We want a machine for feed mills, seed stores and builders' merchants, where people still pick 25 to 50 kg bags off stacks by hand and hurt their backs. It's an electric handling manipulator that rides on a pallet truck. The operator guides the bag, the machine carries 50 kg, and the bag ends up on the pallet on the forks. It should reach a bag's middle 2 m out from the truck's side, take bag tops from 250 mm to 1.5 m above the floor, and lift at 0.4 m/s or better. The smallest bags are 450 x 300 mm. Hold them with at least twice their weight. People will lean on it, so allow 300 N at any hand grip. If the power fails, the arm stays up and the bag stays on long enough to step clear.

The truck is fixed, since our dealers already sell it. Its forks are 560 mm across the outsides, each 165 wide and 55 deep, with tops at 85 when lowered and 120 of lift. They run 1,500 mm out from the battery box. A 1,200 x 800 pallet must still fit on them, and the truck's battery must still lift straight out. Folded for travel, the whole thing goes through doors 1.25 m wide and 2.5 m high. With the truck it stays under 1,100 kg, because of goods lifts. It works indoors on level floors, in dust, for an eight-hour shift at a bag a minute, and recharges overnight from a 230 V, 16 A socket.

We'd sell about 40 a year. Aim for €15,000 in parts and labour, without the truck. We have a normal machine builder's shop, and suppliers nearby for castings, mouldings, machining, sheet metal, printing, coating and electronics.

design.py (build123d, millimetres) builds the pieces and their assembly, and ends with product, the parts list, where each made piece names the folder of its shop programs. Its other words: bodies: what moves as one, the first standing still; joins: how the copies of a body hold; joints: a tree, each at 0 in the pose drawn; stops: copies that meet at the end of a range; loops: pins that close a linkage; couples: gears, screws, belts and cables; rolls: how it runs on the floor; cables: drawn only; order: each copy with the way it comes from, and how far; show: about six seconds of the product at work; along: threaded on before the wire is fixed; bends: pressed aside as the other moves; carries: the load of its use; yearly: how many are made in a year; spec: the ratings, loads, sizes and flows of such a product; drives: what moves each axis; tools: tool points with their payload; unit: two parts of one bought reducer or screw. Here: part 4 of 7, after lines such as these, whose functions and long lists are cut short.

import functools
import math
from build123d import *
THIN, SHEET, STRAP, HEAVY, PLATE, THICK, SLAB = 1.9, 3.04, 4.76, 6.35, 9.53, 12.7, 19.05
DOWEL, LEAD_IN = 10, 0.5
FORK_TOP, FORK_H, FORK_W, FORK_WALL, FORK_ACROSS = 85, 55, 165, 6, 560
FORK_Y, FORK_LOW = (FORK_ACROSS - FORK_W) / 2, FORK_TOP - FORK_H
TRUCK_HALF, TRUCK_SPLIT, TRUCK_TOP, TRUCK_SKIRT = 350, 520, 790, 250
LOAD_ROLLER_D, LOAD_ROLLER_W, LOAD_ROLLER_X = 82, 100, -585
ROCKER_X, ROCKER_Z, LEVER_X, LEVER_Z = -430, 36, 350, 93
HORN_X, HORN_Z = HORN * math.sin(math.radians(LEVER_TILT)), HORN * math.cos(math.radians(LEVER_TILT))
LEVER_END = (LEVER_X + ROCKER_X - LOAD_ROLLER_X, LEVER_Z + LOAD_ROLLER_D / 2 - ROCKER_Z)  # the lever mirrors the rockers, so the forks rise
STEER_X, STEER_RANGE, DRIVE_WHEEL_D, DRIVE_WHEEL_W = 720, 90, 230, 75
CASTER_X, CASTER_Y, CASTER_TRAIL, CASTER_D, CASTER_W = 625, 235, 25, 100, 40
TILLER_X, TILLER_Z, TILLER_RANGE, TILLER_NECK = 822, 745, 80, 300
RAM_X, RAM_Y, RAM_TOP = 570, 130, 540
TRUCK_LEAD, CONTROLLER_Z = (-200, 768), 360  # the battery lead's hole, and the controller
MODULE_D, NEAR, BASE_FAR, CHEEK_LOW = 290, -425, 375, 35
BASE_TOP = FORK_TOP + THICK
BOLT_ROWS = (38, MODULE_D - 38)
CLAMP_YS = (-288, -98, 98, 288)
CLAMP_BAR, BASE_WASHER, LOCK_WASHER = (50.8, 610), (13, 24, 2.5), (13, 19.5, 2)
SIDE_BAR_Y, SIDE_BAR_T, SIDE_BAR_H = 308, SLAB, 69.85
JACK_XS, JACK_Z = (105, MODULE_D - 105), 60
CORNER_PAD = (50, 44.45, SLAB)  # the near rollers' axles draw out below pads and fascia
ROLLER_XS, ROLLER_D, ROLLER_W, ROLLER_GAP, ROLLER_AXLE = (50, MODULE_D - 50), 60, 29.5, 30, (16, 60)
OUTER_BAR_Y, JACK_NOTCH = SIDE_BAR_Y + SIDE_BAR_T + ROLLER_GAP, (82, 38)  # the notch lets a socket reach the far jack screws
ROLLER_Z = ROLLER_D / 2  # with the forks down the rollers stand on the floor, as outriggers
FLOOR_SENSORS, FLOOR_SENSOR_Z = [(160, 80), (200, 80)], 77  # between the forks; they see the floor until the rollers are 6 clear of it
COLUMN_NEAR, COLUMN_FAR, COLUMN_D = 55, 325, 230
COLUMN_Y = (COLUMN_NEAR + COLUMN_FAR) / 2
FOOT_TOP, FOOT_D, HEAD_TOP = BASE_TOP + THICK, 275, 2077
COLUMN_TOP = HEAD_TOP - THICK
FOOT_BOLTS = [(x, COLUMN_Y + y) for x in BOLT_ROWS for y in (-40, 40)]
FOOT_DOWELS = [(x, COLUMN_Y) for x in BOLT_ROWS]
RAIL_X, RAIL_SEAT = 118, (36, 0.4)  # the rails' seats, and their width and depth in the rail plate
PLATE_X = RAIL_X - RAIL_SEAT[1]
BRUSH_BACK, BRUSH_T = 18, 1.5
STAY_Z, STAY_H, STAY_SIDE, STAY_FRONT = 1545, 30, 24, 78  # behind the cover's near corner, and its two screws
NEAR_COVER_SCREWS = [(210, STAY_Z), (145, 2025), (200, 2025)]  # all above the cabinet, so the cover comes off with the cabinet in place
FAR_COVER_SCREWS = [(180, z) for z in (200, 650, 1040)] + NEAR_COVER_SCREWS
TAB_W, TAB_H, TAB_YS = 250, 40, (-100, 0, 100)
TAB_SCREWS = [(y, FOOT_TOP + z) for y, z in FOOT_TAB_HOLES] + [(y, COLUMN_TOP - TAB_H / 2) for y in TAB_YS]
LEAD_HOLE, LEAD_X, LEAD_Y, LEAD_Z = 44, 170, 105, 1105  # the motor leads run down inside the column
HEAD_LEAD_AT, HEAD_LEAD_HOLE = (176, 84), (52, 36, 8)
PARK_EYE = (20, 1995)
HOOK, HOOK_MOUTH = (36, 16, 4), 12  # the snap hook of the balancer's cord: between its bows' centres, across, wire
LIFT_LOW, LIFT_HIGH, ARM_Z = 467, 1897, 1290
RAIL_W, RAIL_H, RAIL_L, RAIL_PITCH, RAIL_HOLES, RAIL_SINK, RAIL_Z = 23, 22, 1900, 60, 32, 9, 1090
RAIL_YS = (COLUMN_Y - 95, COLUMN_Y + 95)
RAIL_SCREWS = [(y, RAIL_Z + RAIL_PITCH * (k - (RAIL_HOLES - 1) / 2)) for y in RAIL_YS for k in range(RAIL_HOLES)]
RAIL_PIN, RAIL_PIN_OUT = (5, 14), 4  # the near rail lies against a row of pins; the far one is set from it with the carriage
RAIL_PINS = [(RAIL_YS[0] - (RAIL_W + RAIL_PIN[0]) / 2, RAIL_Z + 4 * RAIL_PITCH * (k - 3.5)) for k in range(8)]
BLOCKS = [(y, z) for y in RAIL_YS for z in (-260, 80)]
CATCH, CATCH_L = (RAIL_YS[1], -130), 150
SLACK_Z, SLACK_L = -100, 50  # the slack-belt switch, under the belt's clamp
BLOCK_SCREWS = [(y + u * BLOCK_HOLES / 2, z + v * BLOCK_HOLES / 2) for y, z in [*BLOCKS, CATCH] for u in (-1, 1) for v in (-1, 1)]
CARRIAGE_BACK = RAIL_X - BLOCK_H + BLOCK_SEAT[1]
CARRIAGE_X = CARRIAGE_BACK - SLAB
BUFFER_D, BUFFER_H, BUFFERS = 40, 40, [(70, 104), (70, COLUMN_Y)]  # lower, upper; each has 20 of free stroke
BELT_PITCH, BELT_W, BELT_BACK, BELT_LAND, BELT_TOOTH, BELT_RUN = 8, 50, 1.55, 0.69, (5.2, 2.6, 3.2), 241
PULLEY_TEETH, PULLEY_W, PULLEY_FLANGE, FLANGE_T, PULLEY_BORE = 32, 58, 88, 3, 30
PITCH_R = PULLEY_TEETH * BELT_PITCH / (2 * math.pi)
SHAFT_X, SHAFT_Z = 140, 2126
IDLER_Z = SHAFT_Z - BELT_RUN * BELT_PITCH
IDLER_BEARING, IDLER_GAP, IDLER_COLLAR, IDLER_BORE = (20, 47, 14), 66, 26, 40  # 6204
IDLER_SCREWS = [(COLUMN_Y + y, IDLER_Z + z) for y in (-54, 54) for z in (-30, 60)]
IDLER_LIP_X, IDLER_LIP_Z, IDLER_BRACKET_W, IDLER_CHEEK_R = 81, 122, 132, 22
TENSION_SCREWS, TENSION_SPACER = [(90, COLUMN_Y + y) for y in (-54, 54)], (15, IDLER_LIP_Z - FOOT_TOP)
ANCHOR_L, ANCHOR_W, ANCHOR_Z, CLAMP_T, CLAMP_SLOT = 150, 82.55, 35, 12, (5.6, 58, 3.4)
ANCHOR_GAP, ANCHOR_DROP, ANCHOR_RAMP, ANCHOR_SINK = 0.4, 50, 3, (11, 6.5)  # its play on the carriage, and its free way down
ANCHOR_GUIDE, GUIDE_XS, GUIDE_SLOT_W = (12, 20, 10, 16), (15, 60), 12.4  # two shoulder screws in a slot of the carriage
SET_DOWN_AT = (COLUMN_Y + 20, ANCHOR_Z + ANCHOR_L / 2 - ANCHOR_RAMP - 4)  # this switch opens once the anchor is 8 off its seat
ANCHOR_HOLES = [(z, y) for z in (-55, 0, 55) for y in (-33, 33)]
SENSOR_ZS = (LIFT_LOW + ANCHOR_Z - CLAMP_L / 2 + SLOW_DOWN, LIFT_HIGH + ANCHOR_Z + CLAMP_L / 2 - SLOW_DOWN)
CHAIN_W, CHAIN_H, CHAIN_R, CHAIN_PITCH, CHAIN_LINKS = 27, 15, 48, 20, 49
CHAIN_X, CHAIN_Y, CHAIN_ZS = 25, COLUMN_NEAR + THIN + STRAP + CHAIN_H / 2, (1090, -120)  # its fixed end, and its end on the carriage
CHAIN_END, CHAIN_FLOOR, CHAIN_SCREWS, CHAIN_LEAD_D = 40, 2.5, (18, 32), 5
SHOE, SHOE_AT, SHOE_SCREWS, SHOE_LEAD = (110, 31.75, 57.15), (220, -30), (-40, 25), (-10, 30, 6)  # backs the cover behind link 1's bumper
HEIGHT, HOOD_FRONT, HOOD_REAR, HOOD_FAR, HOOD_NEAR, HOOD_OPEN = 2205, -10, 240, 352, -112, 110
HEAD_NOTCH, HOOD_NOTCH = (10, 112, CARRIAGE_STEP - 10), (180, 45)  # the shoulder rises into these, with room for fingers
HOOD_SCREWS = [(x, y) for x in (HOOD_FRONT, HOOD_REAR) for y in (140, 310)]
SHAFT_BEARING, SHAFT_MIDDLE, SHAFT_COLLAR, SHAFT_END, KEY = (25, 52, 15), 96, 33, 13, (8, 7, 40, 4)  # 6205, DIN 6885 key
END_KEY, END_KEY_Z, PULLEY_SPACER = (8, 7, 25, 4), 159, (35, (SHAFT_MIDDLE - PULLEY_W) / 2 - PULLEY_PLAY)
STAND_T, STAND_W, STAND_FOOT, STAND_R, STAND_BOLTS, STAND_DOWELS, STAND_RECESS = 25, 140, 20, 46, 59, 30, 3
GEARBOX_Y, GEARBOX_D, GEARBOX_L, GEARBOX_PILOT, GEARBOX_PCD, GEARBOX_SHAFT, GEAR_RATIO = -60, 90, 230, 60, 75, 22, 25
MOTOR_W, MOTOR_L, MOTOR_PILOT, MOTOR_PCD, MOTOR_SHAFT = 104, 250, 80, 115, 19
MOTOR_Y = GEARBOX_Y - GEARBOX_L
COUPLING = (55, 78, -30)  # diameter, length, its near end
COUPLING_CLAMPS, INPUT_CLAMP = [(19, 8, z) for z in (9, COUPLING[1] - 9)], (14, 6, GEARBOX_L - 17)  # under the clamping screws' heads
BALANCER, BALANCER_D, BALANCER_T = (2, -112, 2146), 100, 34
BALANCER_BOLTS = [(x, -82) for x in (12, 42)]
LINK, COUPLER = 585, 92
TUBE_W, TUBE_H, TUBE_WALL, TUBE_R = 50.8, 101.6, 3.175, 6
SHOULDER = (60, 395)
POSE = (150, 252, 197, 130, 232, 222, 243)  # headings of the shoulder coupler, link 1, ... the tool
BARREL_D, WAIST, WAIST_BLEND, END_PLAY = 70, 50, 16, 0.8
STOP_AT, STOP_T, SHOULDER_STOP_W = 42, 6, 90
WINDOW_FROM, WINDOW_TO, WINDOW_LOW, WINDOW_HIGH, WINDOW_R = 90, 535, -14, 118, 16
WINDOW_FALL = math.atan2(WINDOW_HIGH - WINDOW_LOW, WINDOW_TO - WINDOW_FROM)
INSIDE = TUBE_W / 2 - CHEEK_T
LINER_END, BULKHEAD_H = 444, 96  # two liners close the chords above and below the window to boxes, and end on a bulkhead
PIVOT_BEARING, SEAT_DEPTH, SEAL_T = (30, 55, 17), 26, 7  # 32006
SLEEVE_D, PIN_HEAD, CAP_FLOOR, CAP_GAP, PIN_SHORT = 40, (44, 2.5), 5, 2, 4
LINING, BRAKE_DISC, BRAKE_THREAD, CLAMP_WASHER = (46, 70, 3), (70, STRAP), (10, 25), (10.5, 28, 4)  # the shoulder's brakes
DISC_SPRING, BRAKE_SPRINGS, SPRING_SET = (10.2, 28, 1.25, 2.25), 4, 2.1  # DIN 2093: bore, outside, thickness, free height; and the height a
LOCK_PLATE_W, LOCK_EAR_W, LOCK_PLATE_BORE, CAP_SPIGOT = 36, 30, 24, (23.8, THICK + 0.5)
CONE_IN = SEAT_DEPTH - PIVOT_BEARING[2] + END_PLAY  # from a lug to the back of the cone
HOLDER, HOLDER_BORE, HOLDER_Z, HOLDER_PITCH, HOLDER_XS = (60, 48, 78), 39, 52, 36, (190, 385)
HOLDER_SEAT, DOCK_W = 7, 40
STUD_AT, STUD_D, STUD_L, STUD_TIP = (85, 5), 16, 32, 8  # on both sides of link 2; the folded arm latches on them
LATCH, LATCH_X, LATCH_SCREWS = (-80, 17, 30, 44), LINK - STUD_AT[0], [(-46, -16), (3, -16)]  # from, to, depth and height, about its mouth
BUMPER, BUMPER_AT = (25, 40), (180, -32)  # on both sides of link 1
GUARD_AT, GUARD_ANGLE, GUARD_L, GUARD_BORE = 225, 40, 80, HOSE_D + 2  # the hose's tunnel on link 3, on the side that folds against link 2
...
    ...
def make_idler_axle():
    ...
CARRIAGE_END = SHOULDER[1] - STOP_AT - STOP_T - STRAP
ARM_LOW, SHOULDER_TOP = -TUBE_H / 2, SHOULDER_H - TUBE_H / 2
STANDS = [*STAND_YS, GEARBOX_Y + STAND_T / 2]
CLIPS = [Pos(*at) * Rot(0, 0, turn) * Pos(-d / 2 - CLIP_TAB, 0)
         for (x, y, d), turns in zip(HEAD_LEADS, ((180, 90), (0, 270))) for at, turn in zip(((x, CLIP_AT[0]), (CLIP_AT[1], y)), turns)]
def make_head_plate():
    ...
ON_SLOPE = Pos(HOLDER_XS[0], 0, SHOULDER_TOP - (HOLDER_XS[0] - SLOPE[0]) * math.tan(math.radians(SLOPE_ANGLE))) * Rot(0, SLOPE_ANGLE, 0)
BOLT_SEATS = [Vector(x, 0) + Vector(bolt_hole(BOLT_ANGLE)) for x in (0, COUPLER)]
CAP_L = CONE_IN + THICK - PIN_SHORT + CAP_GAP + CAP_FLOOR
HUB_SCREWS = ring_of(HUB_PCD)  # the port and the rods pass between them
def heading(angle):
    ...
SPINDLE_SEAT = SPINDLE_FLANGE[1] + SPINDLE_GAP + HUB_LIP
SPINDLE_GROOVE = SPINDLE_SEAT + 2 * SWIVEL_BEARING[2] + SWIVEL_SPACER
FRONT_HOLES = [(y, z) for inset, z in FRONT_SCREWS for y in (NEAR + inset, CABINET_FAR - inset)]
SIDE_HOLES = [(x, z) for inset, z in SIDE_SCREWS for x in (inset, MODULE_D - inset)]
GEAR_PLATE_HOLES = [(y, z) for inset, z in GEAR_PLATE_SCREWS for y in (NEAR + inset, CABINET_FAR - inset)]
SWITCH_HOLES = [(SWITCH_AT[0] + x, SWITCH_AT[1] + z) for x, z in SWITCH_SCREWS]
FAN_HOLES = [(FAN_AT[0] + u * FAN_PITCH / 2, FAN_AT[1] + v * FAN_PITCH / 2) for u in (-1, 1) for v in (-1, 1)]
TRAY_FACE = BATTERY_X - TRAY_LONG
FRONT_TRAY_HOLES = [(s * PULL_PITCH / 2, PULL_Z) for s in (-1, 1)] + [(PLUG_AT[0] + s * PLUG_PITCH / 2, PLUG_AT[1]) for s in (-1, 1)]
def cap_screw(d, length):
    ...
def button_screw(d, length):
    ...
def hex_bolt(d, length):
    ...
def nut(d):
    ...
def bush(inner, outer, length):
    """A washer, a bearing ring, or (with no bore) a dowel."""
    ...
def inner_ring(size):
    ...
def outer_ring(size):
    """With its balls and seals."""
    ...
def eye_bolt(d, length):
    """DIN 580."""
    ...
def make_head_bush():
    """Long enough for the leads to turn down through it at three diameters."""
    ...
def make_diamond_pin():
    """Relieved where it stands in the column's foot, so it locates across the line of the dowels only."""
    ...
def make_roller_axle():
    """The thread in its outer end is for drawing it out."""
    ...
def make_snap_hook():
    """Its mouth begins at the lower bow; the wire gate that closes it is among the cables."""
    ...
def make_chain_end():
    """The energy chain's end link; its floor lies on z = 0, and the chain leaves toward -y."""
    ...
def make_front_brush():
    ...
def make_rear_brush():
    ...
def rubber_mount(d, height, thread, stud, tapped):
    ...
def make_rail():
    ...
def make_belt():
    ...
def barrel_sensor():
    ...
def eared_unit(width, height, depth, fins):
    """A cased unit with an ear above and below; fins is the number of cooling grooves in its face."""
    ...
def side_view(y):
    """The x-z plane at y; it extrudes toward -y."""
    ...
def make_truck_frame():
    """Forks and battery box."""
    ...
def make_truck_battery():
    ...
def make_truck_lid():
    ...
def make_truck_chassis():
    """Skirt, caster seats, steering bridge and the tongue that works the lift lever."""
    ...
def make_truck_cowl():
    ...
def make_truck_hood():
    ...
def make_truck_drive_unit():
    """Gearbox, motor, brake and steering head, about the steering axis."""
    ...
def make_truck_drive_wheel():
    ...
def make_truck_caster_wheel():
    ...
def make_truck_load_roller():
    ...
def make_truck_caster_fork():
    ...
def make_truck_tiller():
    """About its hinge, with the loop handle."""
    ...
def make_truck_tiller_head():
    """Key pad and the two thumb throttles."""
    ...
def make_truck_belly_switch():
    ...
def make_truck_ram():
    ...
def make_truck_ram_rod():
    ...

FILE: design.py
def make_truck_pump():
    with BuildPart() as pump:
        block(-40, 40, -40, 40, 150, 195)
        Cylinder(42, 150, align=FROM_BASE)  # tank
        boss([(0, 0, 195)], UP, 80, 140)  # motor
    return pump.part


def make_truck_controller():
    return eared_unit(90, 130, 45, 5)


def make_truck_lever():
    """Cross tube, a horn for each push rod, and the arm to the chassis."""
    x, z = LEVER_END[0] - LEVER_X, LEVER_END[1] - LEVER_Z
    with BuildPart() as lever:
        boss([(0, 15.5 - TRUCK_HALF, 0)], TO_FAR, 32, 2 * TRUCK_HALF - 31)
        with BuildSketch(side_view(12)):
            SlotCenterPoint((x / 2, z / 2), (x, z), 36)
        extrude(amount=24)
        boss([(x, -27, z)], TO_FAR, 20, 54)
        for y in (-FORK_Y, FORK_Y):
            add(horn(y, -1))
        bore([(0, -TRUCK_HALF, 0)], TO_FAR, 20.1, 2 * TRUCK_HALF)
    return lever.part


def horn(y, way):
    """A clevis for a push rod, up or down from its shaft."""
    with BuildPart() as clevis:
        for side in (y - 10.2, y + 20.2):
            with BuildSketch(side_view(side)):
                SlotCenterPoint((HORN_X / 2, way * HORN_Z / 2), (HORN_X, way * HORN_Z), 22)
            extrude(amount=10)
        boss([(HORN_X, y - 15, way * HORN_Z)], TO_FAR, 12, 30)
    return clevis.part


def make_truck_rocker():
    x, z, half = LOAD_ROLLER_X - ROCKER_X, LOAD_ROLLER_D / 2 - ROCKER_Z, FORK_W / 2 - FORK_WALL - 0.5
    with BuildPart() as rocker:
        boss([(0, -half, 0)], TO_FAR, 30, 2 * half)
        for y in (-LOAD_ROLLER_W / 2 - 0.5, LOAD_ROLLER_W / 2 + 14.5):
            with BuildSketch(side_view(y)):
                SlotCenterPoint((x / 2, z / 2), (x, z), 40)
            extrude(amount=14)
        boss([(x, -60, z)], TO_FAR, 20, 120)
        add(horn(0, 1))
        bore([(0, -half, 0)], TO_FAR, 20.1, 2 * half)
    return rocker.part


def make_truck_push_rod():
    ends = [(0, 0), (LEVER_X - ROCKER_X, LEVER_Z - ROCKER_Z - 2 * HORN_Z)]
    with BuildPart() as rod:
        with BuildSketch(side_view(10)):
            SlotCenterPoint((ends[1][0] / 2, ends[1][1] / 2), ends[1], 18)
            pierce(ends, 12.1)
        extrude(amount=20)
    return rod.part


# ---------------------------------------------------------------- where the copies stand

def across(x):
    """The y-z plane at x; pieces on it grow toward +x."""
    return Plane.YZ.offset(x).location


def along(y):
    """The x-z plane at y; pieces on it grow toward -y."""
    return side_view(y).location


def point(place, x=0, y=0, z=0):
    return list((place * Pos(x, y, z)).position)


def aim(place, way):
    return list(Vector(point(place, *way)) - place.position)


def headed(points, way):
    """Screws at these points, their heads toward way."""
    return [facing(p, way) for p in points]


def on(place, places):
    return [place * p for p in places]


def arm_frames():
    """A frame on each pivot, turned as the member that follows it."""
    at, frames = Vector(*SHOULDER, ARM_Z), []
    for angle, length in zip(POSE, (COUPLER, LINK, COUPLER, LINK, COUPLER, LINK, 0)):
        frames.append(Pos(at) * Rot(0, 0, angle))
        at += Vector(heading(angle)) * length
    return frames


FRAMES = arm_frames()
LINKS, TIP = FRAMES[1::2], FRAMES[6]
LINK_ENDS = [end for link in LINKS for end in (link, link * Pos(LINK, 0, 0) * Rot(0, 0, 180))]  # x points into the link
PIVOT_TOPS = [SHOULDER_TOP] * 2 + [TUBE_H / 2] * 5
FLIP = Rot(180, 0, 0)
CARRIAGE = Pos(0, 0, ARM_Z)
SHOULDER_FACE = Pos(SHOULDER[0], CARRIAGE_END, ARM_Z) * Rot(-90, 0, 0)
HANDLE = LINKS[2] * Pos(LINK, 0, TUBE_H / 2 + HEAVY)
SWIVEL = TIP * Pos(SWIVEL_X, 0, 0)
PAD = SWIVEL * Pos(0, 0, PAD_Z) * Rot(0, 0, 90)
PAD_LOW = -HEAVY - PAD_WALL_H - STRAP

RODS = [SWIVEL * Rot(0, 0, a) * Pos(HUB_D / 2, 0, SHELF_Z + ROD_Z) for a in (-ROD_ANGLE, ROD_ANGLE)]
PORT = SWIVEL * Pos(0, 0, SHELF_Z + PLATE + PORT_Z) * Rot(0, 0, PORT_ANGLE) * Pos(CAP_D / 2, 0, 0) * Rot(0, 90, 0)
BELT_AXIS = Pos(SHAFT_X, 0, SHAFT_Z) * along(COLUMN_Y)
IDLER_AXIS = Pos(SHAFT_X, 0, IDLER_Z) * along(COLUMN_Y)
GEARBOX, MOTOR = (Pos(SHAFT_X, 0, SHAFT_Z) * along(y) for y in (GEARBOX_Y, MOTOR_Y))
COUPLING_AT = Pos(SHAFT_X, COUPLING[2], SHAFT_Z) * Rot(0, 180, 0) * Rot(-90, 0, 0)
GEAR_FACE = Plane(origin=(GEAR_PLATE_X, 0, 0), x_dir=TO_NEAR, z_dir=FRONT).location
SHELVES = (FLOOR_TOP, SHELF_TOP)
TRAYS = [Pos(0, CABINET_Y, z + TRAY_GAP) for z in SHELVES]
# On the inner face of each slide wall, y toward the tray: the near and the far side of the lower tray, then of the upper
SLIDES = [tray * Pos(0, s * (TRAY_WIDE + SLIDE[2]), SLIDE_Z) * Rot(90 + 90 * s, 0, 0) for tray in TRAYS for s in (-1, 1)]
TRAY_FRONTS = [tray * Plane(origin=(TRAY_FACE, 0, 0), x_dir=TO_NEAR, z_dir=FRONT).location for tray in TRAYS]
PLUGS = [front * Pos(-PLUG_AT[0], PLUG_AT[1]) for front in TRAY_FRONTS]
BATTERIES = [tray * Pos(BATTERY_X, s * (BATTERY[1] / 2 + 1), THIN) for tray in TRAYS for s in (-1, 1)]
ROLLER_SEATS = [facing((x, s * (SIDE_BAR_Y + SIDE_BAR_T), ROLLER_Z), (0, s, 0)) for s in (-1, 1) for x in ROLLER_XS]
FASCIA_Y = NEAR + CORNER_PAD[2]
CASTERS = [Pos(CASTER_X, s * CASTER_Y, 0) for s in (-1, 1)]
TILLER = Pos(TILLER_X, 0, TILLER_Z)
NEAR_CLAMPS, FAR_CLAMPS = ([(x, y) for x in BOLT_ROWS for y in ys] for ys in (CLAMP_YS[:2], CLAMP_YS[2:]))
WELD_STUDS = [facing((*FRAME_STUD, ROOF_LOW), DOWN), facing((THIN, PANEL_STUDS["front"], STUD_Z), REAR),
              facing((MODULE_D - THIN, PANEL_STUDS["rear"], STUD_Z), FRONT), facing((PANEL_STUDS["far"], CABINET_FAR - THIN, STUD_Z), TO_NEAR)]


def both_ends(depth):
    """At the lower and the upper end of each pivot's barrel, so deep inside it; z points outward."""
    return [p for frame, top in zip(FRAMES, PIVOT_TOPS) for p in (frame * Pos(0, 0, ARM_LOW + END_PLAY + depth) * FLIP, frame * Pos(0, 0, top - END_PLAY - depth))]


def on_rail(y, z):
    return Plane(origin=(RAIL_X, y, z), x_dir=UP, z_dir=FRONT).location


def on_gear_plate(y, z, out=0):
    return GEAR_FACE * Pos(-y, z, out)


# The shoulder's pins go in from below, so that their heads take the brakes' wing screws
FORKS = [frame * Pos(0, 0, ARM_LOW + SHOULDER_TOP) * FLIP for frame in FRAMES[:2]] + FRAMES[2:]
CAP_SEATS = [fork * Pos(0, 0, ARM_LOW + CONE_IN - CAP_L) for fork in FORKS]
LOCK_PLATE = FRAMES[0] * Pos(0, 0, SHOULDER_TOP + CAP_L - CONE_IN)
TRAVEL_LOCKS = [LOCK_PLATE * Pos(seat) * Pos(0, 0, THICK) for seat in BOLT_SEATS]
# Each brake hangs under its pin's head, z downward: disc, lining, plate, lining, disc, springs, washer, wing screw
BRAKES = [frame * Pos(0, 0, ARM_LOW - THICK - PIN_HEAD[1]) * FLIP for frame in FRAMES[:2]]
BRAKE_PLATE_Z = BRAKE_DISC[1] + LINING[2]
BRAKE_SPRING_Z = 2 * BRAKE_PLATE_Z + HEAVY
BRAKE_WASHER_Z = BRAKE_SPRING_Z + BRAKE_SPRINGS * SPRING_SET
GUARD = LINKS[2] * Pos(GUARD_AT, -TUBE_W / 2, 0) * Rot(0, GUARD_ANGLE, 0) * Rot(90, 0, 0)
CLIP_STUDS = [LINKS[2] * Pos(x, y, TUBE_H / 2) * Rot(0, 0, turn) for (x, y, d), turn in zip(ARM_CLIPS, (90, 270))]  # x points to the lead
ANCHOR = Plane(origin=(CARRIAGE_BACK + ANCHOR_GAP, COLUMN_Y, ARM_Z + ANCHOR_Z), x_dir=UP, z_dir=REAR).location
COVER_SHOE = Plane(origin=(CARRIAGE_X, SHOE_AT[0], ARM_Z + SHOE_AT[1]), x_dir=TO_FAR, z_dir=FRONT).location
CHAIN_LEGS = [(CHAIN_Y, CHAIN_ZS[0]), (CHAIN_Y + 2 * CHAIN_R, ARM_Z + CHAIN_ZS[1])]
CHAIN_ENDS = [Plane(origin=(CHAIN_X, y - CHAIN_H / 2, z), x_dir=FRONT, z_dir=TO_FAR).location for y, z in CHAIN_LEGS]
STUDS = on(LINKS[1], [facing((STUD_AT[0], s * TUBE_W / 2, STUD_AT[1]), (0, s, 0)) for s in (1, -1)])
LATCHES = [link * Plane(origin=(LATCH_X, s * TUBE_W / 2, STUD_AT[1]), x_dir=REAR, z_dir=(0, s, 0)).location for link, s in ((LINKS[0], 1), (LINKS[2], -1))]
LOCK = PAD * facing((0, LOCK_SEAT, LOCK_Z), TO_FAR)
SNAP_HOOK = Pos(PARK_EYE[0], COLUMN_NEAR - 14, PARK_EYE[1]) * Rot(62, 0, 0) * Pos(0, 0, (HOOK[0] + HOOK[1]) / 2 + 5.4)
SHAFT_BEARINGS = on(BELT_AXIS, [Pos(0, 0, SHAFT_MIDDLE / 2), Pos(0, 0, -SHAFT_MIDDLE / 2 - SHAFT_BEARING[2])])
IDLER_BEARINGS = on(IDLER_AXIS, [Pos(0, 0, PULLEY_W / 2 - IDLER_BEARING[2]), Pos(0, 0, -PULLEY_W / 2)])
SWIVEL_BEARINGS = on(SWIVEL, [Pos(0, 0, PAD_Z + SPINDLE_SEAT), Pos(0, 0, PAD_Z + SPINDLE_GROOVE - SWIVEL_BEARING[2])])
HOLDERS = [LINKS[0] * ON_SLOPE, LINKS[1] * Pos(HOLDER_XS[1], 0, TUBE_H / 2 + HEAVY)]
STOP_SEATS = [end * Pos(0, 0, ARM_LOW + TUBE_H / 2) * across(STOP_AT) for end in LINK_ENDS]
STOP_SEATS[0] *= Pos(0, TUBE_H / 2, 0)

PLACES = {
    "Truck frame": [Pos()],
    "Truck battery": [Pos()],
    "Truck lid": [Pos()],
    "Truck chassis": [Pos()],
    "Truck cowl": [Pos()],
    "Truck hood": [Pos()],
    "Truck drive unit": [Pos(STEER_X, 0, 0)],
    "Truck drive wheel": [Pos(STEER_X, 0, DRIVE_WHEEL_D / 2) * along(0)],
    "Truck caster fork": CASTERS,
    "Truck caster wheel": [c * Pos(CASTER_TRAIL, 0, CASTER_D / 2) * along(0) for c in CASTERS],
    "Truck tiller": [TILLER],
    "Truck tiller head": [TILLER],
    "Truck belly switch": [TILLER],
    "Truck ram": [Pos(RAM_X, RAM_Y, 215)],
    "Truck ram rod": [Pos(RAM_X, RAM_Y, 236)],
    "Truck pump": [Pos(CASTER_X - 30, CASTER_Y + 15, 145)],
    "Truck controller": [Pos(0, 0, CONTROLLER_Z) * across(TRUCK_SPLIT + 17)],
    "Truck lever": [Pos(LEVER_X, 0, LEVER_Z)],
    "Truck rocker": [Pos(ROCKER_X, y, ROCKER_Z) for y in (-FORK_Y, FORK_Y)],
    "Truck push rod": [Pos(ROCKER_X + HORN_X, y, ROCKER_Z + HORN_Z) for y in (-FORK_Y, FORK_Y)],
    "Truck load roller": [Pos(LOAD_ROLLER_X, 0, LOAD_ROLLER_D / 2) * along(y) for y in (-FORK_Y, FORK_Y)],

    "Base plate": [Pos(0, 0, FORK_TOP)],
    "Base cheek": [across(0), across(MODULE_D - THICK)],
    "Side bar": [along(-SIDE_BAR_Y), along(SIDE_BAR_Y + SIDE_BAR_T)],
    "Outer bar": [along(-OUTER_BAR_Y), along(OUTER_BAR_Y + THICK)],
    "Fascia": [along(FASCIA_Y + THICK)],
    "Corner pad": [Pos(x, 0, FORK_TOP - CORNER_PAD[1] / 2) * along(FASCIA_Y) for x in (THICK + CORNER_PAD[0] / 2, MODULE_D - THICK - CORNER_PAD[0] / 2)],
    "Clamp bar": [Pos(x, 0, FORK_LOW - SLAB) for x in BOLT_ROWS],
    "Near clamp washer": [Pos(x, y, BASE_TOP) for x, y in NEAR_CLAMPS],
    "Near clamp screw": headed([(x, y, BASE_TOP + LOCK_WASHER[2]) for x, y in NEAR_CLAMPS], UP),
    "Far clamp washer": [Pos(x, y, FOOT_TOP) for x, y in FAR_CLAMPS],
    "Far clamp screw": headed([(x, y, FOOT_TOP + LOCK_WASHER[2]) for x, y in FAR_CLAMPS], UP),
    "Near jack screw": headed([(x, -FORK_ACROSS / 2 - 130, JACK_Z) for x in JACK_XS], TO_NEAR),
    "Far jack screw": headed([(x, FORK_ACROSS / 2 + 50, JACK_Z) for x in JACK_XS], TO_FAR),
    "Base roller": [seat * Pos(0, 0, 0.25) for seat in ROLLER_SEATS],
    "Roller axle": [seat * Pos(0, 0, 1 - SIDE_BAR_T) for seat in ROLLER_SEATS],
    "Floor sensor": headed([(x, y, FLOOR_SENSOR_Z) for x, y in FLOOR_SENSORS], DOWN),

    "Column foot": [Pos(0, 0, BASE_TOP)],
    "Foot screw": headed([(x, y, FOOT_TOP) for x, y in FOOT_BOLTS], UP),
    "Foot dowel": [Pos(*FOOT_DOWELS[0], BASE_TOP - 12)],
    "Diamond pin": [Pos(*FOOT_DOWELS[1], BASE_TOP - 12)],
    "Rail plate": [across(PLATE_X)],
    "Column channel": [Pos(0, COLUMN_Y, FOOT_TOP)],
    "Foot tab": [across(THIN) * Pos(COLUMN_Y, FOOT_TOP)],
    "Cover tab": [across(THIN) * Pos(COLUMN_Y, COLUMN_TOP - TAB_H / 2)],
    "Cover stay": [Pos(0, 0, STAY_Z)],
    "Chain strap": [Pos(0, 0, CHAIN_LEGS[0][1]) * along(CHAIN_LEGS[0][0] - CHAIN_H / 2)],
    "Chain end": CHAIN_ENDS,
    "Chain screw": [end * Pos(0, y, CHAIN_FLOOR) for end in CHAIN_ENDS for y in CHAIN_SCREWS],
    "Column cover": [Pos(0, COLUMN_Y, FOOT_TOP)],
    "Slot cover": [along(COLUMN_FAR)],
    "Front brush": [along(COLUMN_FAR + BRUSH_T)],
    "Rear brush": [along(COLUMN_FAR + BRUSH_T)],
    "Tab screw": headed([(0, COLUMN_Y + y, z) for y, z in TAB_SCREWS], FRONT),
    "Near cover screw": headed([(x, COLUMN_NEAR, z) for x, z in NEAR_COVER_SCREWS], TO_NEAR),
    "Far cover screw": headed([(x, COLUMN_FAR, z) for x, z in FAR_COVER_SCREWS], TO_FAR),
    "Stay screw": [facing((STAY_SIDE, COLUMN_NEAR, STAY_Z), TO_NEAR), facing((0, STAY_FRONT, STAY_Z), FRONT)],
    "Parking eye": headed([(PARK_EYE[0], COLUMN_NEAR, PARK_EYE[1])], TO_NEAR),
    "Parking eye nut": headed([(PARK_EYE[0], COLUMN_NEAR + THIN, PARK_EYE[1])], TO_FAR),
    "Snap hook": [SNAP_HOOK],
    "Rail": [on_rail(y, RAIL_Z) for y in RAIL_YS],
    "Rail pin": headed([(RAIL_X - RAIL_PIN_OUT, y, z) for y, z in RAIL_PINS], REAR),
    "Rail screw": headed([(RAIL_X - RAIL_H + RAIL_SINK, y, z) for y, z in RAIL_SCREWS], FRONT),
    "Buffer": [facing((*BUFFERS[0], FOOT_TOP), UP), facing((*BUFFERS[1], COLUMN_TOP), DOWN)],
    "Limit sensor": headed([(PLATE_X - 3.5, COLUMN_Y, z) for z in SENSOR_ZS], FRONT),
    "Idler bracket": [Pos(0, COLUMN_Y, 0)],
    "Idler cheek": on(IDLER_AXIS, [Pos(0, 0, IDLER_GAP / 2), Pos(0, 0, -IDLER_GAP / 2 - HEAVY)]),
    "Idler": [IDLER_AXIS * Pos(0, 0, -PULLEY_W / 2)],
    "Idler axle": [IDLER_AXIS],
    "Idler inner ring": IDLER_BEARINGS,
    "Idler outer ring": IDLER_BEARINGS,
    "Axle screw": on(IDLER_AXIS, [Pos(0, 0, IDLER_GAP / 2 + HEAVY), FLIP * Pos(0, 0, IDLER_GAP / 2 + HEAVY)]),
    "Idler screw": headed([(PLATE_X - STRAP, y, z) for y, z in IDLER_SCREWS], FRONT),
    "Tension spacer": [Pos(x, y, FOOT_TOP) for x, y in TENSION_SCREWS],
    "Tension screw": headed([(x, y, IDLER_LIP_Z + STRAP) for x, y in TENSION_SCREWS], UP),
    "Belt": [BELT_AXIS * Pos(0, 0, -BELT_W / 2)],

    "Head plate": [Pos(0, 0, COLUMN_TOP)],
    "Head bush": [Pos(*HEAD_LEAD_AT, HEAD_TOP)],
    "Power lead clip": on(Pos(0, 0, HEAD_TOP), CLIPS[:2]),
    "Feedback lead clip": on(Pos(0, 0, HEAD_TOP), CLIPS[2:]),
    "Clip screw": on(Pos(0, 0, HEAD_TOP + 1.6), CLIPS),
    "Bearing stand": on(BELT_AXIS, [Pos(0, 0, SHAFT_MIDDLE / 2 - STAND_RECESS) * Rot(0, 180, 0), Pos(0, 0, STAND_RECESS - SHAFT_MIDDLE / 2)]),
    "Gearbox stand": [GEARBOX],
    "Stand screw": headed([(SHAFT_X + x, y, HEAD_TOP + STAND_FOOT) for y in STANDS for x in (-STAND_BOLTS, STAND_BOLTS)], UP),
    "Stand dowel": [Pos(SHAFT_X + x, y, HEAD_TOP - 10) for y in STANDS for x in (-STAND_DOWELS, STAND_DOWELS)],
    "Shaft inner ring": SHAFT_BEARINGS,
    "Shaft outer ring": SHAFT_BEARINGS,
    "Drive shaft": [BELT_AXIS],
    "Key": [BELT_AXIS],
    "Pulley": [BELT_AXIS],
    "Pulley spacer": [BELT_AXIS * Pos(0, 0, -SHAFT_MIDDLE / 2)],
    "Coupling key": [BELT_AXIS * Pos(0, 0, END_KEY_Z)],
    "Coupling": [COUPLING_AT],
    "Coupling screw": on(COUPLING_AT, headed(COUPLING_CLAMPS, TO_FAR)),
    "Gearbox housing": [GEARBOX],
    "Gearbox output": [GEARBOX],
    "Gearbox input": [GEARBOX],
    "Input clamp screw": [GEARBOX * facing(INPUT_CLAMP, TO_FAR)],
    "Gearbox screw": on(GEARBOX, [Pos(x, y, -STAND_T) * FLIP for x, y in ring_of(GEARBOX_PCD)]),
    "Motor case": [MOTOR],
    "Motor rotor": [MOTOR],
    "Motor screw": on(MOTOR, [Pos(x, y, -30) * FLIP for x, y in ring_of(MOTOR_PCD)]),
    "Head cover": [Pos()],
    "Pulley guard": [along(HOOD_OPEN + 6), along(HEAD_NOTCH[2] - 2)],
    "Head cover screw": [facing((x, y, COLUMN_TOP + THICK / 2), FRONT if x < 0 else REAR) for x, y in HOOD_SCREWS],
    "Balancer bracket": [Pos(0, 0, HEAD_TOP)],
    "Balancer bracket screw": headed([(x, y, HEAD_TOP + STRAP) for x, y in BALANCER_BOLTS], UP),
    "Balancer bracket nut": headed([(x, y, COLUMN_TOP) for x, y in BALANCER_BOLTS], DOWN),
    "Balancer": [Pos(BALANCER[0], 0, BALANCER[2]) * along(BALANCER[1])],
    "Balancer screw": headed([(BALANCER[0], BALANCER[1] + STRAP, BALANCER[2] + v) for v in (-12, 12)], TO_FAR),

    "Rail block": [on_rail(y, ARM_Z + z) for y, z in BLOCKS],
    "Fall catch": [on_rail(CATCH[0], ARM_Z + CATCH[1])],
    "Slack switch": [Plane(origin=(SHAFT_X - PITCH_R - BELT_BACK - 0.05, COLUMN_Y, ARM_Z + SLACK_Z), x_dir=UP, z_dir=REAR).location],
    "Set-down switch": [Plane(origin=(CARRIAGE_BACK + ANCHOR_GAP - 0.05, SET_DOWN_AT[0], ARM_Z + SET_DOWN_AT[1]), x_dir=UP, z_dir=REAR).location],
    "Carriage plate": [CARRIAGE * across(CARRIAGE_X)],
    "Carriage rib": [CARRIAGE * Pos(CARRIAGE_X, 0, 0) * along(RAIL_YS[1] + PLATE / 2)],
    "Lift seat": [Pos(CARRIAGE_BACK, COLUMN_Y, ARM_Z + ANCHOR_Z + ANCHOR_L / 2)],
    "Chain tab": [Pos(0, 0, CHAIN_LEGS[1][1]) * along(CHAIN_LEGS[1][0] - CHAIN_H / 2)],
    "Cover shoe": [COVER_SHOE],
    "Shoe screw": [COVER_SHOE * Pos(y, 0) for y in SHOE_SCREWS],
    "Block screw": headed([(CARRIAGE_X, y, ARM_Z + z) for y, z in BLOCK_SCREWS], FRONT),
    "Upper shoulder lug": [Pos(*SHOULDER, ARM_Z + SHOULDER_TOP)],
    "Lower shoulder lug": [Pos(*SHOULDER, ARM_Z + ARM_LOW - THICK)],
    "Shoulder web": [Pos(0, 0, TUBE_H / 2) * SHOULDER_FACE],
    "Shoulder stop pad": [Pos(0, STRAP, TUBE_H / 2) * SHOULDER_FACE],
    "Belt anchor": [ANCHOR],
    "Belt clamp": [Plane(origin=(SHAFT_X - PITCH_R + BELT_LAND, COLUMN_Y, ARM_Z + ANCHOR_Z), x_dir=UP, z_dir=FRONT).location],
    "Anchor screw": [ANCHOR * Pos(x, y, ANCHOR_SINK[1]) * FLIP for x, y in ANCHOR_HOLES],
    "Guide screw": [ANCHOR * Pos(x, 0) * FLIP for x in GUIDE_XS],

    "Shoulder coupler": [FRAMES[0] * Pos(0, 0, ARM_LOW + END_PLAY)],
    "Elbow coupler": [FRAMES[k] * Pos(0, 0, ARM_LOW + END_PLAY) for k in (2, 4)],
    "Tip block": [TIP * Pos(0, 0, ARM_LOW + END_PLAY)],
    "Link cheek": on(LINKS[0], [along(TUBE_W / 2), along(-INSIDE)]),
    "Bottom strap": [LINKS[0] * Pos(0, 0, ARM_LOW)],
    "Lower liner": [LINKS[0]],
    "Upper liner": [LINKS[0] * Pos(WINDOW_FROM, 0, WINDOW_HIGH) * Rot(0, math.degrees(WINDOW_FALL), 0)],
    "Link bulkhead": [LINKS[0] * Pos(LINER_END, 0, ARM_LOW + STRAP) * Rot(0, 90, 0)],
    "Top strap": [LINKS[0]],
    "Middle tube": [LINKS[1]],
    "Stud sleeve": [STUDS[0] * Pos(0, 0, -TUBE_W / 2)],
    "Latch stud": STUDS,
    "Stud tip": [stud * Pos(0, 0, STUD_L) for stud in STUDS],
    "Arm latch": LATCHES,
    "Latch screw": [latch * Pos(x, y, -TUBE_W) * FLIP for latch in LATCHES for x, y in LATCH_SCREWS],
    "Bumper": on(LINKS[0], [facing((BUMPER_AT[0], s * TUBE_W / 2, BUMPER_AT[1]), (0, s, 0)) for s in (1, -1)]),
    "Holder pad": [HOLDERS[1] * Pos(0, 0, -HEAVY)],
    "Outer tube": [LINKS[2]],
    "Handle dock": [HANDLE * Pos(0, 0, -HEAVY)],
    "Hose guard": [GUARD],
    "Clip stud": CLIP_STUDS,
    "Handle lead clip": [CLIP_STUDS[0] * Pos(0, 0, 1)],
    "Latch lead clip": [CLIP_STUDS[1] * Pos(0, 0, 1)],
    "Clip nut": [stud * Pos(0, 0, 2.6) for stud in CLIP_STUDS],
    "Lock lug": [LINK_ENDS[0] * Pos(0, 0, SHOULDER_TOP)],
    "Upper lug": [end * Pos(0, 0, TUBE_H / 2) for end in LINK_ENDS[1:]],
    "Lower lug": [end * Pos(0, 0, ARM_LOW - THICK) for end in LINK_ENDS],
    "Tall end plate": [STOP_SEATS[0] * Pos(0, 0, STOP_T)],
    "End plate": [seat * Pos(0, 0, STOP_T) for seat in STOP_SEATS[1:]],
    "Stop pad": STOP_SEATS,
    "Bearing cup": both_ends(SEAT_DEPTH),
    "Bearing cone": both_ends(SEAT_DEPTH),
    "Lip seal": [p * FLIP for p in both_ends(0.5)],
    "Pivot spacer": [fork * Pos(0, 0, top - CONE_IN) for fork, top in zip(FORKS, PIVOT_TOPS)],
    "Shoulder pin": [fork * Pos(0, 0, SHOULDER_TOP + THICK) for fork in FORKS[:2]],
    "Elbow pin": [frame * Pos(0, 0, TUBE_H / 2 + THICK) for frame in FRAMES[2:]],
    "Shoulder cap": CAP_SEATS[:2],
    "Pivot cap": CAP_SEATS[2:],
    "Lock plate": [LOCK_PLATE],
    "Cap washer": [seat * FLIP * Pos(0, 0, CAP_SPIGOT[1]) for seat in CAP_SEATS[:2]],
    "Shoulder preload screw": [seat * FLIP * Pos(0, 0, CAP_SPIGOT[1] + CLAMP_WASHER[2]) for seat in CAP_SEATS[:2]],
    "Preload screw": [seat * FLIP for seat in CAP_SEATS[2:]],
    "Travel lock body": TRAVEL_LOCKS,
    "Travel lock pin": TRAVEL_LOCKS,
    "Brake plate": [BRAKES[0] * Pos(0, 0, BRAKE_PLATE_Z)],
    "Brake disc": [brake * Pos(0, 0, z) for z in (0, BRAKE_SPRING_Z - BRAKE_DISC[1]) for brake in BRAKES],
    "Brake lining": [brake * Pos(0, 0, z) for z in (BRAKE_DISC[1], BRAKE_PLATE_Z + HEAVY) for brake in BRAKES],
    "Disc spring": [brake * Pos(0, 0, BRAKE_SPRING_Z + SPRING_SET * (k + k % 2)) * Rot(180 * (k % 2), 0, 0) for k in range(BRAKE_SPRINGS) for brake in BRAKES],
    "Brake washer": [brake * Pos(0, 0, BRAKE_WASHER_Z) for brake in BRAKES],
    "Wing screw": [brake * Pos(0, 0, BRAKE_WASHER_Z + CLAMP_WASHER[2]) for brake in BRAKES],
    "Hose holder": HOLDERS,
    "Holder screw": [holder * Pos(s * HOLDER_PITCH / 2, 0, HOLDER_SEAT) for holder in HOLDERS for s in (-1, 1)],

    "Handle body": [HANDLE],
    "Handle lid": [HANDLE * along(LID_T - HANDLE_W / 2)],
    "Lid screw": on(HANDLE, headed([(x, -HANDLE_W / 2, z) for x, z in LID_SCREWS], TO_NEAR)),
    "Load cell": [HANDLE * Pos(CELL_X, 0, GRIP_Z)],
    "Control grip": [HANDLE * Pos(HANDLE_TO + 2, 0, GRIP_Z)],
    "Cell screw": on(HANDLE, [Pos(CELL_X + x, 0, (HANDLE_H if x < 0 else GRIP_Z + GRIP_D / 2) - 5) for x in CELL_HOLES]),
    "Suction button": [HANDLE * facing((BUTTON_AT[0], -HANDLE_W / 2, BUTTON_AT[1]), TO_NEAR)],
    "Suction button nut": [HANDLE * facing((BUTTON_AT[0], LID_T - HANDLE_W / 2, BUTTON_AT[1]), TO_FAR)],
    "Handle stop": [HANDLE * facing((HANDLE_STOP_AT[0], -HANDLE_W / 2, HANDLE_STOP_AT[1]), TO_NEAR)],
    "Handle stop nut": [HANDLE * facing((HANDLE_STOP_AT[0], LID_T - HANDLE_W / 2, HANDLE_STOP_AT[1]), TO_FAR)],
    "Enabling strip": [HANDLE * Pos(HANDLE_TO + 2 + STRIP_FROM, 0, GRIP_Z + STRIP_Z)],
    "Handle gland": [HANDLE * Pos(0, 0, HANDLE_LEAD_Z) * across(HANDLE_FROM) * FLIP],
    "Handle gland nut": [HANDLE * Pos(0, 0, HANDLE_LEAD_Z) * across(HANDLE_FROM + HANDLE_WALL)],
    "Handle stud": [HANDLE * Pos(x, 0, 0) for x in HANDLE_STUDS],
    "Thumb screw": [HANDLE * Pos(HANDLE_SCREW, 0, HANDLE_FOOT)],

    "Tool flange": [TIP * across(TIP_FACE)],
    "Flange peg": [TIP * Pos(TIP_FACE + THICK / 2, 0, FLANGE_D / 2 - PEG_IN)],
    "Flange screw": on(TIP, headed([(TIP_FACE + THICK - 0.25, y, z) for y, z in FLANGE_SCREWS], REAR)),
    "Tool pilot": [TIP * across(TIP_FACE - 10)],
    "Tool disc": [TIP * across(TIP_FACE + THICK)],
    "Tool screw": on(TIP, headed([(TOOL_FACE, y, z) for y, z in TOOL_SCREWS], REAR)),
    "Tool shelf": [SWIVEL * Pos(0, 0, SHELF_Z)],
    "Swivel cap": [SWIVEL * Pos(0, 0, SHELF_Z + PLATE)],
    "Test plug": [SWIVEL * Pos(0, 0, SHELF_Z + PLATE + CAP_H)],
    "Hub": [SWIVEL * Pos(0, 0, SHELF_Z)],
    "Hub screw": on(SWIVEL, [Pos(x, y, SHELF_Z + PLATE + CAP_H - CAP_SINK[1]) for x, y in HUB_SCREWS]),
    "Hose tail": [PORT],
    "Swivel seal": [SWIVEL * Pos(0, 0, SHELF_Z - SPIGOT_IN + SEAL_DEPTH) * FLIP],
    "Swivel inner ring": SWIVEL_BEARINGS,
    "Swivel outer ring": SWIVEL_BEARINGS,
    "Bearing sleeve": [SWIVEL_BEARINGS[0] * Pos(0, 0, SWIVEL_BEARING[2])],
    "Spindle": [PAD],
    "Circlip": [PAD * Pos(0, 0, SPINDLE_GROOVE + 0.05)],
    "Handle rod": [rod * Rot(0, 90, 0) for rod in RODS],
    "Handle grip": [rod * Pos(POST_X, 0, -POST_AXIS) for rod in RODS],
    "Rod pin": [rod * Pos(-ROD_PIN_IN, 0, -ROD_PIN[1] / 2) for rod in RODS],
    "Grip washer": [rod * Pos(POST_X, 0, -POST_AXIS) * FLIP for rod in RODS],
    "Grip screw": [rod * Pos(POST_X, 0, -POST_AXIS - 1.6) * FLIP for rod in RODS],
    "Pad top": [PAD * Pos(0, 0, -HEAVY)],
    "Lock block": [PAD * Pos(0, LOCK_SEAT - SLAB / 2, 0)],
    "Lock body": [LOCK],
    "Lock pin": [LOCK],
    "Pad wall": [PAD * Pos(0, 0, -HEAVY - PAD_WALL_H) * Rot(0, 0, a) for a in (0, 180)],
    "Pad grid": [PAD * Pos(0, 0, PAD_LOW)],
    "Pad lip": [PAD * Pos(0, 0, PAD_LOW - LIP_H)],
    "Pad screw": on(PAD, [Pos(x, y, -HEAVY) * FLIP for x, y in ring_of(SPINDLE_PCD)]),

    "Cabinet spacer": [Pos(x, y, BASE_TOP) for x, y in FLOOR_BOLTS],
    "Cabinet floor": [Pos(0, 0, CABINET_LOW)],
    "Floor washer": [Pos(x, y, FLOOR_TOP) for x, y in FLOOR_BOLTS],
    "Floor screw": headed([(x, y, FLOOR_TOP + BASE_WASHER[2]) for x, y in FLOOR_BOLTS], UP),
    "Right post": [Pos(0, NEAR, FLOOR_TOP), Pos(MODULE_D, CABINET_FAR, FLOOR_TOP) * Rot(0, 0, 180)],
    "Left post": [Pos(0, CABINET_FAR, FLOOR_TOP), Pos(MODULE_D, NEAR, FLOOR_TOP) * Rot(0, 0, 180)],
    "Battery shelf": [Pos(0, 0, SHELF_TOP - HEAVY)],
    "Slide wall": [Pos(0, 0, z) * along(CABINET_Y + s * (TRAY_WIDE + SLIDE[2] + STRAP / 2) + STRAP / 2) for z in SHELVES for s in (-1, 1)],
    "Cabinet deck": [Pos(0, 0, DECK_TOP - STRAP)],
    "Cabinet roof": [Pos(0, 0, ROOF_LOW)],
    "Riser bush": [Pos(*RISER_AT, z) for z in (SHELF_TOP, DECK_TOP)],
    "Roof bush": [facing((*BOX_LEADS, ROOF_LOW), DOWN)],
    "Hose bush": [facing((*VALVE_OUTLET, ROOF_LOW), DOWN)],
    "Column bush": [facing((LEAD_X, CABINET_FAR - THIN, LEAD_Z), TO_NEAR)],
    "Weld stud": WELD_STUDS,
    "Stud nut": [stud * Pos(0, 0, 1) for stud in WELD_STUDS],
    "Lifting eye": [Pos(x, y, CABINET_TOP) for x, y in EYES],
    "Lifting eye nut": headed([(x, y, ROOF_LOW) for x, y in EYES], DOWN),
    "Front panel": [across(0)],
    "Rear panel": [across(MODULE_D - THIN)],
    "Side panel": [along(NEAR + THIN)],
    "Far panel": [along(CABINET_FAR)],
    "Front panel screw": headed([(0, y, z) for y, z in FRONT_HOLES], FRONT),
    "Rear panel screw": headed([(MODULE_D, y, z) for y, z in FRONT_HOLES], REAR),
    "Side panel screw": headed([(x, NEAR, z) for x, z in SIDE_HOLES], TO_NEAR),
    "Far panel screw": headed([(x, CABINET_FAR, z) for x, z in SIDE_HOLES], TO_FAR),
    "Main switch": [Pos(SWITCH_AT[0], 0, SWITCH_AT[1]) * along(NEAR)],
    "Switch knob": [Pos(SWITCH_AT[0], 0, SWITCH_AT[1]) * along(NEAR - 1)],
    "Switch screw": headed([(x, NEAR, z) for x, z in SWITCH_HOLES], TO_NEAR),
    "Earth screw": headed([(x, NEAR, z) for x, z in EARTH_STUDS], TO_NEAR),
    "Earth nut": headed([(x, NEAR + THIN, z) for x, z in EARTH_STUDS], TO_FAR),
    "Charging inlet": headed([(INLET_AT[0], NEAR, INLET_AT[1])], TO_NEAR),
    "Charging inlet nut": headed([(INLET_AT[0], NEAR + THIN, INLET_AT[1])], TO_FAR),
    "Recessed pull": [Pos(PULL_AT[0], 0, PULL_AT[1]) * along(NEAR)],
    "Stop button": headed([(MODULE_D, *STOP_BUTTON)], REAR),
    "Stop button nut": headed([(MODULE_D - THIN, *STOP_BUTTON)], FRONT),
    "Reset button": headed([(MODULE_D, *RESET_AT)], REAR),
    "Reset button nut": headed([(MODULE_D - THIN, *RESET_AT)], FRONT),
    "Sounder": headed([(MODULE_D, *SOUNDER_AT)], REAR),
    "Sounder nut": headed([(MODULE_D - THIN, *SOUNDER_AT)], FRONT),
    "Silencer": headed([(MODULE_D - THIN, *SILENCER_AT)], REAR),
    "Silencer nut": headed([(MODULE_D, *SILENCER_AT)], REAR),
    "Fan": headed([(MODULE_D - THIN, *FAN_AT)], FRONT),
    "Fan screw": headed([(MODULE_D, y, z) for y, z in FAN_HOLES], REAR),
    "Interlock bush": [facing((MODULE_D, *INTERLOCK_AT), REAR), facing((GEAR_PLATE_X, *INTERLOCK_AT), FRONT)],
    "Slide outer": [slide * Pos(SLIDE_FROM, 0) for slide in SLIDES],
    "Slide inner": [slide * Pos(SLIDE_FROM, 0) for slide in SLIDES],
    "Slide screw": [slide * facing((x, SLIDE_WEB, 0), TO_FAR) for slide in SLIDES for x in SLIDE_XS],
    "Battery tray": TRAYS,
    "Tray handle": [front * Pos(0, PULL_Z) for front in TRAY_FRONTS],
    "Pack plug": PLUGS,
    "Lead plug": PLUGS,
    "Tray front screw": [tray * facing((TRAY_FACE + THIN, y, z), REAR) for tray in TRAYS for y, z in FRONT_TRAY_HOLES],
    "Battery strap": [tray * Pos(BATTERY_X, 0) for tray in TRAYS],
    "Tray screw": [slide * facing((x, SLIDE[2] + THIN, 0), TO_FAR) for slide in SLIDES for x in SLIDE_XS],
    "Battery": BATTERIES,
    "Gear plate": [across(GEAR_PLATE_X)],
    "Gear plate washer": headed([(GEAR_PLATE_X, y, z) for y, z in GEAR_PLATE_HOLES], FRONT),
    "Gear plate screw": headed([(GEAR_PLATE_X - 1, y, z) for y, z in GEAR_PLATE_HOLES], FRONT),
    "Servo drive": [on_gear_plate(*UNITS["drive"][:2])],
    "Braking resistor": [on_gear_plate(*UNITS["resistor"][:2])],
    "Safety relay": [on_gear_plate(*UNITS["relay"][:2])],
    "Converter": [on_gear_plate(*UNITS["converter"][:2])],
    "Contactor": [on_gear_plate(*UNITS["contactor"][:2])],
    "Fuse": [on_gear_plate(*UNITS["fuse"][:2])],
    "Branch fuses": [on_gear_plate(*UNITS["branch"][:2])],
    "Thermostat": [on_gear_plate(*UNITS["thermostat"][:2])],
    "Unit screw": [on_gear_plate(y, z, EAR_T) for y, z in UNIT_SCREWS],
    "Standoff": [on_gear_plate(y, z) for y, z in BOARD_SCREWS],
    "Control board": [on_gear_plate(*BOARD_AT, STANDOFF)],
    "Board screw": [on_gear_plate(y, z, STANDOFF + BOARD_T) for y, z in BOARD_SCREWS],
    "Charger": [Pos(*CHARGER_AT, DECK_TOP) * Rot(0, 0, 90)],
    "Charger screw": headed([(x, y, DECK_TOP + EAR_T) for x, y in CHARGER_SCREWS], UP),
    "Blower mount": [Pos(BLOWER_AT[0] + x, BLOWER_AT[1] + y, DECK_TOP) for x, y in BLOWER_FEET],
    "Blower": [Pos(*BLOWER_AT, DECK_TOP + MOUNT[1])],
    "Check valve": [Pos(*BLOWER_AT, DECK_TOP + MOUNT[1] + BLOWER_H + 30)],
    "Blower screw": headed([(BLOWER_AT[0] + x, BLOWER_AT[1] + y, DECK_TOP + MOUNT[1] + 5) for x, y in BLOWER_FEET], UP),
    "Valve bracket": [Pos(0, 0, CABINET_TOP)],
    "Valve hood": [Pos(0, 0, CABINET_TOP)],
    "Valve hood screw": headed([(x, y, CABINET_TOP + THIN) for x, y in HOOD_FOOT_SCREWS], UP),
    "Gauge": [Pos(GAUGE_AT[0], 0, GAUGE_AT[1]) * along(-BOX_HALF)],
    "Valve box screw": headed([(x, y, ROOF_LOW) for x, y in BOX_SCREWS], DOWN),
    "Release valve": [Pos(BLOWER_AT[0], BOX_T - BOX_HALF, PORT_HEIGHT)],
    "Valve screw": headed([(x, -BOX_HALF, z) for x, z in VALVE_SCREWS], TO_NEAR),
    "Filter": [Pos(*BLOWER_AT, PORT_HEIGHT)],
    "Filter lid": [Pos(*BLOWER_AT, PORT_HEIGHT + 28)],
    "Gland": [Pos(*GLAND_AT, BOX_TOP + THIN)],
    "Gland nut": headed([(*GLAND_AT, BOX_TOP)], DOWN),
}


def copies(name, piece):
    return [place * piece for place in PLACES[name]]


if __name__ == "__main__":
    assembly = Compound(children=[
        *copies("Truck frame", make_truck_frame()),  # Truck frame
        *copies("Truck battery", make_truck_battery()),  # Truck battery
        *copies("Truck lid", make_truck_lid()),  # Truck lid
        *copies("Truck chassis", make_truck_chassis()),  # Truck chassis
        *copies("Truck cowl", make_truck_cowl()),  # Truck cowl
        *copies("Truck hood", make_truck_hood()),  # Truck hood
        *copies("Truck drive unit", make_truck_drive_unit()),  # Truck drive unit
        *copies("Truck drive wheel", make_truck_drive_wheel()),  # Truck drive wheel
        *copies("Truck caster fork", make_truck_caster_fork()),  # Truck caster fork
        *copies("Truck caster wheel", make_truck_caster_wheel()),  # Truck caster wheel
        *copies("Truck tiller", make_truck_tiller()),  # Truck tiller
        *copies("Truck tiller head", make_truck_tiller_head()),  # Truck tiller head
        *copies("Truck belly switch", make_truck_belly_switch()),  # Truck belly switch
        *copies("Truck ram", make_truck_ram()),  # Truck ram
        *copies("Truck ram rod", make_truck_ram_rod()),  # Truck ram rod
        *copies("Truck pump", make_truck_pump()),  # Truck pump
        *copies("Truck controller", make_truck_controller()),  # Truck controller
        *copies("Truck lever", make_truck_lever()),  # Truck lever
        *copies("Truck rocker", make_truck_rocker()),  # Truck rocker
        *copies("Truck push rod", make_truck_push_rod()),  # Truck push rod
        *copies("Truck load roller", make_truck_load_roller()),  # Truck load roller
        *copies("Base plate", make_base_plate()),  # Base plate
        *copies("Base cheek", make_base_cheek()),  # Base cheek
        *copies("Side bar", make_side_bar()),  # Side bar
        *copies("Outer bar", make_outer_bar()),  # Outer bar
        *copies("Fascia", make_fascia()),  # Fascia
        *copies("Corner pad", make_corner_pad()),  # Corner pad
        *copies("Clamp bar", make_clamp_bar()),  # Clamp bar
        *copies("Near clamp washer", bush(*LOCK_WASHER)),  # Near clamp washer
        *copies("Near clamp screw", cap_screw(12, 90)),  # Near clamp screw
        *copies("Far clamp washer", bush(*LOCK_WASHER)),  # Far clamp washer
        *copies("Far clamp screw", cap_screw(12, 100)),  # Far clamp screw
        *copies("Near jack screw", hex_bolt(20, 130)),  # Near jack screw
        *copies("Far jack screw", hex_bolt(20, 50)),  # Far jack screw
        *copies("Base roller", make_base_roller()),  # Base roller
        *copies("Roller axle", make_roller_axle()),  # Roller axle
        *copies("Floor sensor", barrel_sensor()),  # Floor sensor
        *copies("Column foot", make_column_foot()),  # Column foot
        *copies("Foot screw", cap_screw(12, 25)),  # Foot screw
        *copies("Foot dowel", bush(0, DOWEL, 24)),  # Foot dowel
        *copies("Diamond pin", make_diamond_pin()),  # Diamond pin
        *copies("Rail plate", make_rail_plate()),  # Rail plate
        *copies("Column channel", make_column_channel()),  # Column channel
        *copies("Foot tab", make_foot_tab()),  # Foot tab
        *copies("Cover tab", make_cover_tab()),  # Cover tab
        *copies("Cover stay", make_cover_stay()),  # Cover stay
        *copies("Chain strap", make_chain_strap()),  # Chain strap
        *copies("Chain end", make_chain_end()),  # Chain end
        *copies("Chain screw", button_screw(4, 6)),  # Chain screw
        *copies("Column cover", make_column_cover()),  # Column cover
        *copies("Slot cover", make_slot_cover()),  # Slot cover
        *copies("Front brush", make_front_brush()),  # Front brush
        *copies("Rear brush", make_rear_brush()),  # Rear brush
        *copies("Tab screw", button_screw(5, 8)),  # Tab screw
        *copies("Near cover screw", button_screw(5, 8)),  # Near cover screw
        *copies("Far cover screw", button_screw(5, 8)),  # Far cover screw
        *copies("Stay screw", button_screw(5, 8)),  # Stay screw
        *copies("Parking eye", eye_bolt(6, 13)),  # Parking eye
        *copies("Parking eye nut", nut(6)),  # Parking eye nut
        *copies("Snap hook", make_snap_hook()),  # Snap hook
        *copies("Rail", make_rail()),  # Rail
        *copies("Rail pin", bush(0, *RAIL_PIN)),  # Rail pin
        *copies("Rail screw", cap_screw(6, 25)),  # Rail screw
        *copies("Buffer", rubber_mount(BUFFER_D, BUFFER_H, 8, 10, 0)),  # Buffer
        *copies("Limit sensor", barrel_sensor()),  # Limit sensor
        *copies("Idler bracket", make_idler_bracket()),  # Idler bracket
        *copies("Idler cheek", make_idler_cheek()),  # Idler cheek
        *copies("Idler", make_idler()),  # Idler
        *copies("Idler axle", make_idler_axle()),  # Idler axle
        *copies("Idler inner ring", inner_ring(IDLER_BEARING)),  # Idler inner ring
        *copies("Idler outer ring", outer_ring(IDLER_BEARING)),  # Idler outer ring
        *copies("Axle screw", button_screw(8, 20)),  # Axle screw
        *copies("Idler screw", cap_screw(8, 16)),  # Idler screw
        *copies("Tension spacer", make_tension_spacer()),  # Tension spacer
        *copies("Tension screw", cap_screw(8, 25)),  # Tension screw
        *copies("Belt", make_belt()),  # Belt
        *copies("Head plate", make_head_plate()),  # Head plate
        *copies("Head bush", make_head_bush()),  # Head bush
